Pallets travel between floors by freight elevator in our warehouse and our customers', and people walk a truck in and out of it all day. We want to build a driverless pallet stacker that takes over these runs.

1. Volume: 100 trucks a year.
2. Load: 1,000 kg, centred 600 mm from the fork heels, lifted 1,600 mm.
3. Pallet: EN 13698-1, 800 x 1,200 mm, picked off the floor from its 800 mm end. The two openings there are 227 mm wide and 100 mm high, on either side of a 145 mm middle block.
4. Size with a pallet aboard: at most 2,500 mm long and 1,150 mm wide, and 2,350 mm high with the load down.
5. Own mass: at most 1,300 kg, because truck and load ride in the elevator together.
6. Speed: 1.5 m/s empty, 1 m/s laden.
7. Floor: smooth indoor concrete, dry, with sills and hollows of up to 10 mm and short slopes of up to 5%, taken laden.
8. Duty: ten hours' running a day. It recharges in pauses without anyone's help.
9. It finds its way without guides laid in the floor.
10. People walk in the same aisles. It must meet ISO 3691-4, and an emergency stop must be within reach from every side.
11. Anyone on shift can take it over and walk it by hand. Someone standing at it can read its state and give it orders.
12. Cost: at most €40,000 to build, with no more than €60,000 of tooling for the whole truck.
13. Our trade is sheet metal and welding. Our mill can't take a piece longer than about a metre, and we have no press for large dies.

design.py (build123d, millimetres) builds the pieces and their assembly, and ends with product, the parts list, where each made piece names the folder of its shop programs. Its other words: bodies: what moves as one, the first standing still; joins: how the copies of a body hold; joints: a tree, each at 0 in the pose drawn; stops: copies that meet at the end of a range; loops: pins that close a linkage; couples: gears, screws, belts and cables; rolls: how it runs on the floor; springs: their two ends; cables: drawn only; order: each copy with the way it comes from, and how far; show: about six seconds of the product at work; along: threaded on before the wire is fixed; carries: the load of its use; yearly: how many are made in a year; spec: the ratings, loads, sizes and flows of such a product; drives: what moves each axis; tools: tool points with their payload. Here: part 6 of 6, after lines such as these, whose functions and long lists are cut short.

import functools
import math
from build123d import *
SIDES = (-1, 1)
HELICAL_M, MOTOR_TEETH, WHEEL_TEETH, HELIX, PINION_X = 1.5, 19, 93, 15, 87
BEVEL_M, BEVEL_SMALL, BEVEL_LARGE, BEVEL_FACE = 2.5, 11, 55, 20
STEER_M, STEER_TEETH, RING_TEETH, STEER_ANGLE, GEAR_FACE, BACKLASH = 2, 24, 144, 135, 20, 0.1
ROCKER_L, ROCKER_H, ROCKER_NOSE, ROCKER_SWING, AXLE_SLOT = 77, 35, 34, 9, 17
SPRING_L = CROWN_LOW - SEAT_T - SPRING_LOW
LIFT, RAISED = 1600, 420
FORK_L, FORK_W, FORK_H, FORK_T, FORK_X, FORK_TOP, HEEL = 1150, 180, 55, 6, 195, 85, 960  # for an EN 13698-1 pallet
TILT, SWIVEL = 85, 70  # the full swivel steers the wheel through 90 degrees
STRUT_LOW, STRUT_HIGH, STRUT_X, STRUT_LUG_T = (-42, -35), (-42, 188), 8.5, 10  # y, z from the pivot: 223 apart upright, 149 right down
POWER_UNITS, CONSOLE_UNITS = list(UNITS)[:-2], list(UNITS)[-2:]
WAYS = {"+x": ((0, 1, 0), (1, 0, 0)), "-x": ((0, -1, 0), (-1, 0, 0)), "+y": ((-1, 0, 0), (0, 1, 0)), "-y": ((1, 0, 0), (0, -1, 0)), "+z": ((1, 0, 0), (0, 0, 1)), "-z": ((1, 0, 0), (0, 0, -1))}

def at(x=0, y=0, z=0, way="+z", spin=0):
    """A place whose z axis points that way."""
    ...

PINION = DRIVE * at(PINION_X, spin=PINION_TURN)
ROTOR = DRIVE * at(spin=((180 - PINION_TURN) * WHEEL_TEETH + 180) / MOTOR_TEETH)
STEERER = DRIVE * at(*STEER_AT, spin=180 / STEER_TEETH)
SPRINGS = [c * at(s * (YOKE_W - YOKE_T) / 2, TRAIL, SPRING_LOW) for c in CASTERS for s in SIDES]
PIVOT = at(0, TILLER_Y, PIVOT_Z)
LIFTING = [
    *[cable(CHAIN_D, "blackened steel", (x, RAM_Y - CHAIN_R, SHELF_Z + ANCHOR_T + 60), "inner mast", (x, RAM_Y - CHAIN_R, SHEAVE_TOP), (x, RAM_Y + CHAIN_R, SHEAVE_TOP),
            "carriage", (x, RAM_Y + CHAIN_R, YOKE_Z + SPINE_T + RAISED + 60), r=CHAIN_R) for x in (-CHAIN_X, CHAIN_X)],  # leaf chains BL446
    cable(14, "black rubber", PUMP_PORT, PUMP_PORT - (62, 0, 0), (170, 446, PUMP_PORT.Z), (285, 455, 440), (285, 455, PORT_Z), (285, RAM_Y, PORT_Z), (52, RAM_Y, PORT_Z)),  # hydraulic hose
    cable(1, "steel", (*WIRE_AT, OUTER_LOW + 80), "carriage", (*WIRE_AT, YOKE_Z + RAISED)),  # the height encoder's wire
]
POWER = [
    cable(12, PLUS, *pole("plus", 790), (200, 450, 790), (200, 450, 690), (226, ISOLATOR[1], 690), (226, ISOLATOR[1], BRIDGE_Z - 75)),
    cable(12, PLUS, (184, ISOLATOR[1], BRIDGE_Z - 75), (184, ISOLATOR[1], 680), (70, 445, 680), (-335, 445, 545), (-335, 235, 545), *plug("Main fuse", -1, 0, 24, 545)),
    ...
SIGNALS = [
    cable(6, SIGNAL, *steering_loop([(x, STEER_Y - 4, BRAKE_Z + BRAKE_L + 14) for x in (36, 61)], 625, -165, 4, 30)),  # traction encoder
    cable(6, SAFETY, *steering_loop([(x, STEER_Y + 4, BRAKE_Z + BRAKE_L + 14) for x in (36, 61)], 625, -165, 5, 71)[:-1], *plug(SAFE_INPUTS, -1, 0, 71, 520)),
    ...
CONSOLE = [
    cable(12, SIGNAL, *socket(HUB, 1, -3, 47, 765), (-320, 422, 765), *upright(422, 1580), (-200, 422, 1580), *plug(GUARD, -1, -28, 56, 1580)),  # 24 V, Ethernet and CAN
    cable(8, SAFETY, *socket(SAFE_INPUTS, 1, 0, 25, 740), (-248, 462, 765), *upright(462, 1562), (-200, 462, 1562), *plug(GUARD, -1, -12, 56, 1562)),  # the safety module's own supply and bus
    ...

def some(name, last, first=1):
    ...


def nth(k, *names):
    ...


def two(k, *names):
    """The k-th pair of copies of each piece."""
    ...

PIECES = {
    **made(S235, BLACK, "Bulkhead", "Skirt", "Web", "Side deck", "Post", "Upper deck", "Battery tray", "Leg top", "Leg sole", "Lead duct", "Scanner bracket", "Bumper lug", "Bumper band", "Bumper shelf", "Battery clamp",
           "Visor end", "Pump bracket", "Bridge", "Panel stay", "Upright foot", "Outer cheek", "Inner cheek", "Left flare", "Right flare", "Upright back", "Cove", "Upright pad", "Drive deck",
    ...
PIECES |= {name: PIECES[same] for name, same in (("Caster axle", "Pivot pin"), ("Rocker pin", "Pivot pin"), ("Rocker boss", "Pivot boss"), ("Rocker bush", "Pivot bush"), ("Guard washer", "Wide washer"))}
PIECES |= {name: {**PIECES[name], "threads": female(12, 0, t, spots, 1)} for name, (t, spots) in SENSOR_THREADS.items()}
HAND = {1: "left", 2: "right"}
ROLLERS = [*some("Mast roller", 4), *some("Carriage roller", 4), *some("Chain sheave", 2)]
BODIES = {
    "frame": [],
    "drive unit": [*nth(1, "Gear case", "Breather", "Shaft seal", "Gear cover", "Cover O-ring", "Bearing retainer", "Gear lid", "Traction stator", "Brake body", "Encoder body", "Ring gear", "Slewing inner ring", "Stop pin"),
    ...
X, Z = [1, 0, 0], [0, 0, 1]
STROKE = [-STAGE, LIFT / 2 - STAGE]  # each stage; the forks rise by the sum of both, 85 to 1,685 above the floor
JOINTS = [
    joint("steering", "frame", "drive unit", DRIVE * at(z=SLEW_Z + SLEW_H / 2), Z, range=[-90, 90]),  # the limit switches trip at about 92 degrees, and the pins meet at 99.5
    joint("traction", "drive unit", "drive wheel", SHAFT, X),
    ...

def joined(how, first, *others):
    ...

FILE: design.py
def welds(k):
    """The MIG seams of one side."""
    cover, flare = f"{HAND[k].title()} cover-1", f"{HAND[k].title()} flare-1"
    seams = {"Bulkhead-1": nth(k, "Web", "Side deck", "Mast cheek", "Leg wall", "Leg cheek", "Leg top", "Leg sole"), "Skirt-1": nth(k, "Web", "Side deck"), f"Side deck-{k}": [*nth(k, "Web", "Post"), "Battery tray-1"],
             f"Post-{k}": ["Bridge-1"], f"Leg packer-{k}": nth(k, "Mast cheek", "Leg wall"), f"Leg top-{k}": nth(k, "Leg wall", "Leg cheek", "Lead duct"), f"Leg sole-{k}": nth(k, "Leg wall", "Leg cheek"),
             f"Caster crown-{k}": [f"Kingpin-{k}", *two(k, "Caster cheek"), *two(k + 2, "Spring seat")], f"Rocker boss-{k}": two(k, "Caster cheek"), f"Caster rocker-{k}": two(k, "Spring seat"),
             f"Outer channel-{k}": [*nth(1, "Mast sole", "Mast tie"), *nth(k, "Sole gusset", "Mast lug")], f"Sole gusset-{k}": nth(1, "Mast sole", "Sole rib"),
             f"Inner channel-{k}": [*nth(1, "Inner tie", "Mast head"), f"Roller stub-{k}", f"Roller stub-{k + 2}"],
             f"Sheave hanger-{k}": ["Mast head-1", f"Roller stub-{k + 8}"], f"Outer spine-{k}": ["Apron-1", *nth(k, "Fork", "Heel plate"), f"Roller stub-{k + 4}", f"Roller stub-{k + 6}"],
             f"Inner spine-{k}": [*nth(1, "Apron", "Chain yoke"), *nth(k, "Fork", "Heel plate")], f"Fork-{k}": ["Apron-1", *nth(k, "Nose top", "Nose rim")], f"Nose top-{k}": nth(k, "Nose rim", "Tip plate"),
             cover: nth(k, "Cover rib", "Cover shoulder", "Front tab", "Rear tab"),
             f"Outer cheek-{k}": [flare, *nth(k, "Upright foot", "Upright back", "Upright pad")], f"Inner cheek-{k}": [flare, *nth(k, "Upright foot", "Upright back", "Upright pad", "Cove")], f"Cove-{k}": nth(k, "Upright pad")}
    return [j for first, others in seams.items() for j in joined("weld", first, *others)]


JOINS = [
    *welds(1), *welds(2), *joined("weld", "Skirt-1", "Bulkhead-1", *some("Bumper lug", 6)), ["Bumper band-1", "Bumper shelf-1", "weld"], ["Mast head-1", "Pulley hanger-1", "weld"],
    *joined("weld", "Mast sole-1", "Sole rib-1", "Scanner perch-1"), *joined("weld", "Wire lug-1", "Outer spine-1", "Inner spine-1"),
    *joined("weld", "Apron-1", "Backrest hoop-1", *some("Backrest bar", 6)), *joined("weld", "Backrest hoop-1", *some("Backrest bar", 6)),
    *joined("weld", "Visor-1", *some("Visor end", 2)), *joined("weld", "Console case-1", "Console wall-1", "Console frame-1"), *joined("weld", "Pedestal tube-1", "Pedestal foot-1", "Pedestal cap-1"),
    *joined("weld", "Tiller yoke-1", "Yoke lug-1", *some("Tilt stop", 2)), *joined("weld", "Tiller arm-1", "Arm lug-1", "Tilt cam-1", "Pivot boss-1"),
    *joined("glue", "Safety edge-1", "Bumper band-1", *some("Leg cheek", 2)), ["Screen glass-1", "Screen case-1", "glue"], *joined("glue", "Console face-1", *some("Face boss", 8)),
    *[[f"Charge bar-{k}", f"Charge post-{k}", "braze"] for k in HAND], *[[f"Nose edge-{k}", f"Leg top-{k}", "glue"] for k in HAND],
    *[[f"Contact block-{k}", head, "clamp"] for k, head in enumerate([*nth(1, "Stop button", "Key switch", "Start button", "Reset button"), *some("Stop button", 3, 2)], 1)],
    *[[f"{clip} circlip-{k}", f"{pin}-{(k + 1) // 2}", "snap"] for clip, pin, count in (("Caster", "Caster axle", 4), ("Rocker", "Rocker pin", 4), ("Pivot", "Pivot pin", 2)) for k in range(1, count + 1)],
    *[[f"Load axle circlip-{k}", f"Load axle-{k}", "snap"] for k in HAND],
    ["Lift cylinder-1", "Ram hoop-1", "clamp"], ["Encoder hub-1", "Traction rotor-1", "clamp"], ["Encoder hub-2", "Tiller spindle-1", "clamp"],
    # The shaft seal, the case dowels and the bushes are sold oversize for their bores, and drawn at their nominal sizes
    *[j for k in HAND for j in joined("press", f"Load hub-{k}", f"Load tyre-{k}", *some("Hub bearing outer", 2 * k, 2 * k - 1))],
    *[[f"Leg cheek-{k}", f"Load axle-{k}", "press"] for k in HAND], *[[r, f"Roller bearing outer-{k}", "press"] for k, r in enumerate(ROLLERS, 1)],
    *[[f"Swivel housing-{(k + 1) // 2}", f"Swivel bearing outer-{k}", "press"] for k in range(1, 7)],
    ["Drive hub-1", "Drive tyre-1", "press"], *joined("press", "Gear case-1", "Shaft seal-1", "Taper bearing cup-1", *some("Case dowel", 2)), ["Gear cover-1", "Taper bearing cup-2", "press"],
    *joined("press", "Wheel shaft-1", *some("Taper bearing cone", 2)), *joined("press", "Bevel pinion-1", *some("Pinion bearing inner", 2)),
    ["Gear lid-1", "Stop pin-1", "press"], *joined("press", "Drive deck-1", *some("Stop pin", 3, 2)), *joined("press", "Upper deck-1", *some("Stop pin", 5, 4)),
    ["Tiller spindle-1", "Stop finger-1", "press"], ["Tiller yoke-1", "Cable bush-1", "press"], *joined("press", "Pivot boss-1", *some("Pivot bush", 2)),
    *[j for k in HAND for tube, bush in (("Rocker boss", "Rocker bush"), ("Lead duct", "Duct bush")) for j in joined("press", f"{tube}-{k}", *two(k, bush))],
]


def put(names, way="+z", travel=60, *then):
    """A step: the copies come from that way; then gives further moves outward, each a way and a length."""
    names, moves = [names] if isinstance(names, str) else names, [(way, travel), *zip(then[::2], then[1::2])]
    return {"put": names, "path": [[c * far for c in WAYS[w][1]] for w, far in moves]} if then else {"put": names, "from": list(WAYS[way][1]), "travel": travel}


def group(name, first, *steps):
    return {"group": name, "steps": [{"put": [first] if isinstance(first, str) else first}, *steps]}


def bearing(name, k):
    return nth(k, f"{name} bearing inner", f"{name} bearing outer")


def both_ends(name, k=1):
    return [put(f"{name}-{2 * k - 1}", "-x", 15), put(f"{name}-{2 * k}", "+x", 15)]


def swivel_steps(k):
    return [put(bearing("Swivel", 2 * k - 1), "-z", 70), put(bearing("Swivel", 2 * k), "-z", 50), put(f"Swivel bore circlip-{k}", "-z", 20)]


SIDE_WAYS = {1: ("-x", "+x"), 2: ("+x", "-x")}  # outward, inward
WELDING = [
    *[group(f"leg top {k}", f"Leg top-{k}", put(f"Lead duct-{k}", "-z")) for k in HAND],
    {"put": ["Bulkhead-1"]}, put(some("Web", 2), "-y"), put("Skirt-1", "-y", 750), put(some("Side deck", 2), "+z", 700), put("Battery tray-1", "+z", 700), put(some("Post", 2)), put("Bridge-1"),
    *[put(some(plate, 2), "+y", 250) for plate in ("Mast cheek", "Leg packer", "Leg wall")], put(some("Leg sole", 2), "-z"), *[put(f"@leg top {k}", "+z", 760) for k in HAND],
    put(some("Leg cheek", 2), "+y", 700), put(some("Bumper lug", 6), "-z"), put(some("Duct bush", 4), "-z", 160),
]
RUNNING_GEAR = [step for k, (out, inward) in SIDE_WAYS.items() for step in (
    group(f"load wheel {k}", f"Load hub-{k}", put(f"Load tyre-{k}", out, 90), put(bearing("Hub", 2 * k - 1), inward), put(f"Hub spacer-{k}", out, 80), put(bearing("Hub", 2 * k), out),
          put(f"Axle washer-{2 * k - 1}", inward), put(f"Axle washer-{2 * k}", out)),
    put(f"@load wheel {k}", "-z", 220), put(f"Load axle-{k}", inward, 140), put(f"Load axle circlip-{k}", out, 15),
    group(f"rocker {k}", f"Caster rocker-{k}", put(two(k, "Spring seat")), put(two(k, "Caster spring"))),
    group(f"caster fork {k}", f"Caster crown-{k}", put(f"Kingpin-{k}"), put(two(k + 2, "Spring seat"), "-z"), put(two(k, "Caster cheek"), "-z"), put(f"Rocker boss-{k}", out, 120), *both_ends("Rocker bush", k),
          put(f"@rocker {k}", "-z", 140), put(f"Rocker pin-{k}", out, 140), *both_ends("Rocker circlip", k), put(f"Caster wheel-{k}", "-z", 110), put(f"Caster axle-{k}", out, 140), *both_ends("Caster circlip", k)),
    group(f"caster {k}", f"Swivel housing-{k}", *swivel_steps(k), put(f"@caster fork {k}", "-z", 80), put(f"Swivel circlip-{k}", "+z", 70)),
    put(f"@caster {k}", "-z", 260), put(some("Housing screw", 4 * k - 2, 4 * k - 3), "-z", 30, "+y", 90, "-z", 220), put(some("Housing screw", 4 * k, 4 * k - 1), "-z", 30, "-y", 60, "-z", 220))]
DRIVE_MODULE = [
    group("drive wheel", "Drive hub-1", put("Drive tyre-1", "-x", 90)),
    group("gear cover", "Gear cover-1", put("Cup shim-2", "-x"), put("Taper bearing cup-2", "-x"), put("Cover O-ring-1", "-x")),
    group("pinion shaft", "Bevel pinion-1", put("Pinion shim-1", "+z", 100), put(bearing("Pinion", 1), "+z", 100), put("Pinion spacer-1", "+z", 90), put(bearing("Pinion", 2), "+z", 80), {"put": ["Pinion key-1"], "from": list(PINION.x_axis.direction), "travel": 30}),
    group("motor", nth(1, "Traction stator", "Traction rotor"), put("Gear lid-1", "-z", 70), put(some("Motor screw", 4)),
          {"put": ["Motor key-1", "Brake key-1"], "from": list(ROTOR.x_axis.direction), "travel": 20}, put("Motor pinion-1", "-z"), put("Motor circlip-1", "-z")),
    group("steering motor", nth(1, "Steering motor", "Steering shaft"), {"put": ["Steering key-1"], "from": list(STEERER.x_axis.direction), "travel": 30}, put("Steering pinion-1", "-z"), put("Steering circlip-1", "-z")),
    group("drive deck", "Drive deck-1", put(some("Stop pin", 3, 2), "-z"), put("@steering motor", "+z", 90), put(some("Steering screw", 4))),
    group("drive", "Gear case-1", put("Cup shim-1", "+x", 180), put("Taper bearing cup-1", "+x", 180), put("Shaft seal-1", "-x"), put("Wheel shaft-1", "-x", 240), put("Taper bearing cone-1", "+x", 180), put("Wheel key-1", "+y", 7, "+x", 150),
          put("Bevel wheel-1", "+x", 160), put("Wheel spacer-1", "+x", 120), put("Taper bearing cone-2", "+x", 90), put("Wheel shaft nut-1", "+x"), put("@gear cover", "+x", 80), put(some("Gear cover screw", 6), "+x"),
          put("@pinion shaft", "+z", 140), put("Bearing retainer-1"), put(some("Retainer screw", 4)), put("Helical wheel-1"), put("Pinion nut-1"), put("Oil plug-2", "+x"), put(nth(1, "Oil plug", "Breather"), "-y"),
          put("@motor", "-x", 6, "+z", 60), put(some("Case dowel", 2)), put(some("Case screw", 8)), put("Stop pin-1"), put("Ring gear-1", "+z", 300),
          put(nth(1, "Slewing inner ring", "Slewing outer ring"), "+z", 300), put(some("Inner ring screw", 8), "+z", 90), put("@drive deck", "+z", 300), put(some("Outer ring screw", 8)),
          put(nth(1, "Angle encoder", "Angle pinion"), "+z", 90), put(some("Steering screw", 6, 5)),
          put(some("Inductive switch", 3)), put(some("Sensor nut", 3)), put(nth(1, "Brake body", "Brake disc"), "+z", 100), put(some("Brake screw", 3), "+z", 90),
          put(nth(1, "Encoder body", "Encoder hub")), put(some("Encoder screw", 2)), put("@drive wheel", "-x", 140), put(some("Wheel bolt", 5), "-x")),
    put("@drive", "+z", 280, "-y", 600), put(some("Deck screw", 6)),
]
ROLLER_WAY = {k: SIDE_WAYS[2 - k % 2][0] for k in range(1, 11)}


def stubs(*numbers):
    return [put(f"Roller stub-{k}", ROLLER_WAY[k], 20) for k in numbers]


def fit_rollers(*numbers):
    return [step for k in numbers for step in (put(f"@roller {k}", ROLLER_WAY[k], 45), put(f"Roller circlip-{k}", ROLLER_WAY[k], 20))]


def fit_pads(*numbers):
    return [step for k in numbers for step in (put(f"Thrust screw-{k}", SIDE_WAYS[2 - k % 2][1], 35), put(f"Thrust pad-{k}", ROLLER_WAY[k], 40))]


MAST = [
    *[group(f"roller {k}", r, put(bearing("Roller", k), ROLLER_WAY[k]), put(f"Roller bore circlip-{k}", ROLLER_WAY[k], 20)) for k, r in enumerate(ROLLERS, 1)],
    group("carriage", "Apron-1", put(some("Inner spine", 2), "-z", 350), put("Chain yoke-1", "-y", 140), put(some("Outer spine", 2), "-z", 550), *stubs(5, 6, 7, 8), put("Wire lug-1", "-y"),
          put(some("Fork", 2), "+y", 1100), put(some("Heel plate", 2), "-z"), put(some("Nose top", 2)), put(some("Tip plate", 2), "-z"), put(some("Nose rim", 2), "-z"),
          put(some("Backrest bar", 6)), put("Backrest hoop-1", "+y"), *fit_rollers(5, 6, 7, 8), *fit_pads(5, 6, 7, 8), put(some("Photo sensor", 3), "-y"), put(some("Sensor nut", 6, 4), "-y", 70),
          put("Sensor splitter-1", "-y"), put(some("Splitter screw", 2), "-y"), put("Cable saddle-1", "-y"), put(some("Saddle screw", 2), "-y")),
    group("inner mast", "Mast head-1", put(some("Inner channel", 2), "-z"), put("Inner tie-1", "-y"), put([*some("Sheave hanger", 2), "Pulley hanger-1"], "-z"), *stubs(1, 2, 3, 4, 9, 10),
          *fit_rollers(1, 2, 3, 4, 9, 10), *fit_pads(1, 2, 3, 4), put("Cable pulley-1", "-x"), put("Pulley screw-1", "-x"), put("@carriage", "-z", 1150)),
    *[group(f"anchor {k}", f"Chain anchor-{k}", put(f"Anchor nut-{k}", "-z", 70)) for k in (1, 2, 3, 4)],
    group("mast", "Mast sole-1", put(some("Outer channel", 2)), put(some("Sole gusset", 2), "-y"), put("Sole rib-1", "-y"), put("Mast tie-1", "-y"), *both_ends("Mast lug"), put("Scanner perch-1"),
          put("Scanner-4", "+y", 90), put(two(4, "Scanner screw")), put("Height encoder-1"), put(some("Height encoder screw", 2)), put(nth(1, "Lift cylinder", "Piston rod")),
          put("@inner mast", "+z", 1500), put("Rod screw-1"), put("Anchor shelf-1", "+z", 80, "-y", 120), put(some("Shelf bolt", 4), "-y"), put("Ram hoop-1", "+y", 200), put(some("Hoop screw", 2), "+y"),
          put("Limit switch-1", "-y"), put(some("Limit switch screw", 2), "-y"), *[put(f"@anchor {k}", "+z", 100, "-y", 200) for k in (1, 2, 3, 4)], put(some("Anchor nut", 8, 5), "-z"),
          put(some("Anchor lock nut", 4), "-z"), put(some("Split pin", 4), "+x", 28)),
    put("@mast", "+z", 900), put(some("Mast shim", 2), "+y", 140), put(some("Mast shim", 4, 3), "-z", 120, "+y", 140), put(some("Mast washer", 4), "-x"), put(some("Mast washer", 8, 5), "+x"),
    put(some("Mast bolt", 4), "-x"), put(some("Mast bolt", 8, 5), "+x"), put("Cable clamp-1", "-x"), put(some("Cable clamp screw", 2), "-x"),
    put("Mast guard-1", "-y", 130), *[put(some(name, last, first), way, 30) for way, first, last in (("-x", 1, 3), ("+x", 4, 6), ("-y", 7, 8)) for name in ("Guard washer", "Guard screw")],
]
EQUIPMENT = [
    put(some("Deck grommet", 4)), put(some("Deck grommet", 6, 5), "-y"),
    group("pump", "Pump bracket-1", put("Pump unit-1", "-y"), put(some("Pump screw", 2), "+y"), put("Pressure sensor-1", "-y")), put("@pump", "+z", 650),
    group("power panel", "Power panel-1", put(nth(1, "Lead grommet", "Panel grommet"), "+x"), put(nth(1, *POWER_UNITS), "-x", 80), put([*some("Unit screw M6", 4), *some("Unit screw M5", 4), *some("Unit screw M4", 12)], "-x", 80)),
    put("@power panel", "+z", 650), put(some("Bracket screw", 2), "+z", 650), put(some("Bracket screw", 4, 3), "+z", 30, "-x", 250),
    *[group(f"charge bar {k}", f"Charge bar-{k}", put(f"Charge post-{k}", "-x")) for k in HAND],
    group("charging block", "Charge block-1", *[put(f"@charge bar {k}", "+x") for k in HAND], put(some("Bar screw", 4), "+x"), put(some("Wide washer", 4), "-x"), put(some("Bar nut", 4), "-x"),
          *[put(some(name, 2), "-x") for name in ("Cable lug", "Lug washer", "Lug screw")]),
    group("bumper", "Bumper shelf-1", put("Bumper band-1", "-z")), put("@bumper", "-y", 800), put(some("Bumper screw", 6), "+z", 20), put("Safety edge-1", "-z"), put(some("Nose edge", 2), "+y"),
    *[step for k, way in enumerate(("-y", "-x", "+x"), 1) for step in (
        group(f"scanner {k}", f"Scanner bracket-{k}", put(f"Scanner-{k}", "-z"), put(two(k, "Scanner screw"))), put(f"@scanner {k}", way, 90), put(two(k, "Ear screw"), way))],
    group("visor", "Visor-1", put(some("Visor end", 2), "+y")), put("@visor", "-y"), put(some("Visor screw", 2), "-y", 80),
    put("@charging block", "+x"), put(some("Wide washer", 6, 5), "+x"), put(some("Block screw", 2), "+x"),
    put("Battery-1", "+z", 650), put(some("Battery clamp", 2), "+z", 220), put(some("Clamp screw", 2), "-y"),
    group("upper deck", "Upper deck-1", put(some("Stop pin", 5, 4)), put("Swivel housing-3", "-z"), put(some("Housing screw", 12, 9), "-z"), *swivel_steps(3), put("Tiller spindle-1", "+z", 200), put("Swivel circlip-3", "-z"),
          put("Stop finger-1", "+y"), put(nth(2, "Encoder body", "Encoder hub"), "-z"), put(some("Encoder screw", 4, 3), "-z"), put("Isolator-1", "-z", 110), put(some("Isolator screw", 2)), put(some("Hood pillar", 11))),
    put("@upper deck", "+z", 220), put(some("Upper deck screw", 4)),
]

PORTAL = [
    *[step for k, (out, inward) in SIDE_WAYS.items() for step in (
        group(f"upright {k}", f"Upright foot-{k}", put(f"Inner cheek-{k}"), put(f"Upright pad-{k}"), put(f"Outer cheek-{k}", out), put(f"Cove-{k}", inward, 100), put(f"{HAND[k].title()} flare-1", "-y", 200), put(f"Upright back-{k}", "+y")),
        group(f"stop {k}", f"Stop plate-{k}", put(f"Stop button-{k + 1}", "+y"), put(f"Ring nut-{k + 7}", "-y"), put(f"Contact block-{k + 4}", "-y")),
        put(f"@upright {k}"), put(f"@stop {k}", "+y"), put(two(k, "Stop plate screw"), "+y"))], put(some("Foot screw", 6)),
    group("face", "Console face-1", put(some("Face boss", 8), "+y"), put("Stop disc-1", "-y"),
          put(nth(1, "Stop button", "Key switch", "Start button", "Reset button"), "-y"), put(some("Ring nut", 4), "+y"), put(some("Contact block", 4), "+y")),
    group("controls", "Gear plate-1", put([*nth(1, *CONSOLE_UNITS), *some("Board pillar", 4)], "+y"), put(some("Unit screw M4", 20, 13), "+y", 80), put("Relay board-1", "+y", 80), put(some("Board screw", 4), "+y")),
    group("pedestal", "Pedestal foot-1", put("Pedestal tube-1"), put("Pedestal cap-1"), put("Navigation lidar-1"), put(some("Lidar screw", 3), "-z", 180)),
    group("console", "Console case-1", put("Console wall-1", "-y"), put("Console frame-1", "+y"), put("Roof grommet-1"), put("@pedestal"), put(some("Pedestal screw", 4), "-z"), put(nth(1, "Beacon base", "Beacon dome")), put(some("Beacon screw", 3), "-z"),
          put(["Radio antenna-1", *some("Wi-Fi antenna", 2)]), put(some("Antenna nut", 3), "-z"), put("Side lamp-1", "-x"), put("Ring nut-5", "+x"), put("Side lamp-2", "+x"), put("Ring nut-6", "-x"),
          put(some("Screen clamp", 4), "+y"), put(some("Screen screw", 8, 5), "+y"), put(nth(1, "Screen case", "Screen glass"), "-y"), put(some("Screen screw", 4), "+y"),
          put(some("Gear pillar", 4), "+y"), put(some("Pillar nut", 4), "-y"), put("@face", "-y"), put(some("Face screw", 8), "+y"), put("@controls", "+y", 280), put(some("Plate screw", 4), "+y")),
    put("@console"), put(some("Console screw", 4), "+z", 130, "+y", 210, "+z", 300), put("Console door-1", "+y"), put(some("Door screw", 6), "+y"),
]
TILLER = [
    put("Battery lid-1", "+z", 170, "-y", 20, "+z", 350, "-y", 750), put("Tiller plate-1"), put(some("Hood screw", 13, 5)), put("Isolator knob-1"),  # in service the lid goes this way over the pulled-down tiller
    group("yoke", "Tiller yoke-1", put(["Yoke lug-1", *some("Tilt stop", 2)], "+z", 90), put("Cable bush-1")), put("@yoke"), put(some("Yoke screw", 4)),
    group("tiller head", "Front shell-1", put("Rear shell-1", "+y"), put(some("Shell screw", 4), "+y"),
          put("Reversing switch-1"), put("Ring nut-7", "-z", 50, "-y", 60), put("Keypad-1", "-y"), put(some("Keypad screw", 2), "-y")),
    group("tiller", "Tiller arm-1", put("Pivot boss-1", "+x", 120), put("Arm lug-1", "-y"), put("Tilt cam-1", "+y"), *both_ends("Pivot bush"), put("@tiller head", "+z", 110), put(some("Head screw", 4), "-y"), put(some("Head screw", 8, 5), "+y")),
    put("@tiller", "+y", 100, "-x", 120, "-y", 400), put("Pivot pin-1", "+x", 140), *both_ends("Pivot circlip"), put(nth(1, "Gas spring body", "Gas spring rod"), "-y"), put(some("Strut spacer", 2), "-y"), put(some("Strut screw", 2), "-x", 22),
    put("Tilt switch-1", "+x", 30), put(some("Tilt switch screw", 2), "+x", 30),
]
COVERS = [
    put(some("Cover stud", 4)), put(some("Cover stud", 6, 5), "-y"),
    *[step for k, (out, inward) in SIDE_WAYS.items() for step in (
        group(f"cover {k}", f"{HAND[k].title()} cover-1", put(f"Cover rib-{k}", "-z"), put(nth(k, "Cover shoulder", "Front tab", "Rear tab"), inward)), put(f"@cover {k}", out, 250))],
    put("Rib screw-1", "+z", 120, "+x", 70, "-y", 60), put("Rib screw-2", "+z", 120, "-x", 70, "-y", 60), put(some("Rear tab screw", 2), "+y"),
    put(some("Panel stay", 2), "-y", 80), put(some("Stay screw", 2)), put("Front panel-1", "-y"), put(some("Panel screw", 2), "-y"),
    put("Hood-1", "+z", 300, "-y", 400), put(some("Wide washer", 10, 7)), put(some("Hood screw", 4)),
]

product = {
    "name": "Driverless straddle stacker",
    "yearly": 100,
    "pieces": PIECES,
    "bodies": BODIES,
    "joins": JOINS,
    "joints": JOINTS,
    "stops": [*[{"joint": "mast lift", "at": end, "between": ["Piston rod-1", "Lift cylinder-1"]} for end in STROKE],
              *[{"joint": "tiller tilt", "at": end, "between": ["Tiller arm-1", "Tilt stop-1"]} for end in (0, TILT)],
              *[{"joint": f"{h} rocker", "at": s * ROCKER_SWING, "between": [f"Caster axle-{k}", f"Caster cheek-{2 * k}"]} for k, h in HAND.items() for s in SIDES],
              {"joint": "tiller swivel", "at": SWIVEL, "between": ["Stop finger-1", "Stop pin-4"]}, {"joint": "tiller swivel", "at": -SWIVEL, "between": ["Stop finger-1", "Stop pin-5"]}],
    "springs": [{"copy": copy, "from": [f"{h} rocker", list(p.position)], "to": [f"{h} caster", list((p * at(z=SPRING_L)).position)]}
                for k, h in HAND.items() for copy, p in zip(two(k, "Caster spring"), SPRINGS[2 * k - 2:])],
    "loops": [{"between": ["gas spring rod", "tiller yoke"], "at": list((PIVOT * at(0, *STRUT_LOW)).position), "axis": X}],
    "couples": [{"follows": "pinion shaft", "drive": "traction", "ratio": BEVEL_LARGE / BEVEL_SMALL, "between": ["Bevel pinion-1", "Bevel wheel-1"]},  # spiral teeth, drawn straight
                {"follows": "traction rotor", "drive": "pinion shaft", "ratio": -WHEEL_TEETH / MOTOR_TEETH, "between": ["Motor pinion-1", "Helical wheel-1"]},
                *[{"follows": f"{n.lower()} pinion", "drive": "steering", "ratio": -RING_TEETH / STEER_TEETH, "between": [f"{n} pinion-1", "Ring gear-1"]} for n in ("Steering", "Angle")],
                {"follows": "fork lift", "drive": "mast lift", "ratio": 1, "cable": True}],  # by two leaf chains
    "rolls": {"along": [0, -1, 0], "driven_by": "traction",
              "wheels": [["traction", "Drive tyre-1"], *[[f"{h} load wheel", f"Load tyre-{k}"] for k, h in HAND.items()], *[[f"{h} caster wheel", f"Caster wheel-{k}"] for k, h in HAND.items()]]},
    "drives": [{"joint": "traction", "by": ["Traction stator-1", "Traction rotor-1"], "rated": 137, "peak": 350, "speed": 750, "brake": True},  # 5.9 N m x 24.5 x 0.95; 1.5 m/s
               {"joint": "steering", "by": ["Steering motor-1", "Steering shaft-1"], "rated": 125, "peak": 250, "speed": 60},  # 22 N m x 6 x 0.95
               {"joint": "mast lift", "by": ["Lift cylinder-1", "Piston rod-1"], "rated": 26600, "peak": 29400, "speed": 60, "brake": True}],  # 14.5 and 16 MPa, less 0.2 in the hose, x 0.95; its brake is the check valve and the shut lowering valve
    "tools": [{"on": "Fork-1", "at": [0, HEEL + 600, FORK_TOP + RAISED], "payload_kg": 1000}],
    "carries": [{"on": some("Fork", 2), "newtons": 9810}],
    # Battery rail, 24 V, 250 A: battery, isolator, 250 A fuse, contactor; 35 mm2 to the traction controller, the pump (160 A) and the 30 A steering fuse, then 2 x 4 mm2 to the steering driver.
    # The traction controller's 250 A are phase current: it is set to draw 190 A from the battery, and 50 A while the pump runs, so the rail carries 220 or 240 A at most.
    # Precharge: 20 A fuse, relay and 10 ohm, to the contactor's load side. The field hub, which also feeds both drivers' logic, closes it for 1 s at each start or reset (2.6 A into 20 mF).
    # The safety controller closes the stop loops only once the link is within 1 V of the battery, so the contactor makes under 70 A; the relay then opens.
    # Charging rail, 29 V, 100 A: the two bars and their posts, 25 mm2, to the battery's switched port.
    # Control rail, 24 V, 10 A: 20 A fuse, converter, field hub; one trunk with Ethernet and CAN to the safety controller and the computer.
    # Safe rails, 24 V, 3 A: converter, relay board, whose force-guided relays the safety controller drops; a pair and a lead each for the contactor's coil, the brake's supply and the lift outputs.
    # Traction motor (3 x 16 mm2), brake and encoder: traction controller, over the steering axis. Steering motor and its encoder: steering driver, one hybrid cable.
    # Field hub, a lead each: precharge relay, pump contactor, lowering valve, pressure sensor, three steering switches, lift limit switch, height encoder, tiller encoder, battery bus and both drivers' CAN;
    # the keypad with its reversing switch (CANopen Safety), through the tiller's spindle; the three fork sensors, by their splitter and the cable over the mast's pulley.
    # Safety module, a lead each: four scanners, three edges, tilt switch, traction encoder and angle encoder; its own trunk to the safety controller.
    # Safety controller: three stop buttons (two channels each), key switch, start, reset and beacon. It picks the scanners' fields by speed and angle, and holds 1 m/s laden and 0.3 m/s forks first.
    # Forks first a pallet is carried 200 up, 185 clear of the floor, so that the rear scanner sees under it, and is let down only with that field clear.
    # While the truck drives into a standing pallet, which fills that field, it holds 0.1 m/s: it then stops in 12 mm, within the nose edges' 14.
    # Computer: lidar, screen, three antennas, two turn lamps. There is no fan.
    "cables": [*LIFTING, *POWER, *SIGNALS, *CONSOLE],
    "order": [*WELDING, *RUNNING_GEAR, *DRIVE_MODULE, *MAST, *EQUIPMENT, *PORTAL, *TILLER, *COVERS],  # each weldment is painted before anything is fitted to it, and cables go in before the covers
    "show": [{"move": {"mast lift": STROKE[0]}, "seconds": 0.8}, {"move": {"traction": -360}, "seconds": 1.2}, {"move": {"mast lift": STROKE[1]}, "seconds": 1.6},
             {"move": {"traction": 0, "mast lift": 0}, "seconds": 1.4}, {"move": {"steering": 60, "tiller swivel": 47, "tiller tilt": 60}, "seconds": 1},
             {"move": {"steering": 0, "tiller swivel": 0, "tiller tilt": 0}, "seconds": 0.8}],
    "spec": {"grams": 1000000, "size": [2200, 1040, 2130], "volts": 24, "run_hours": 10},
}
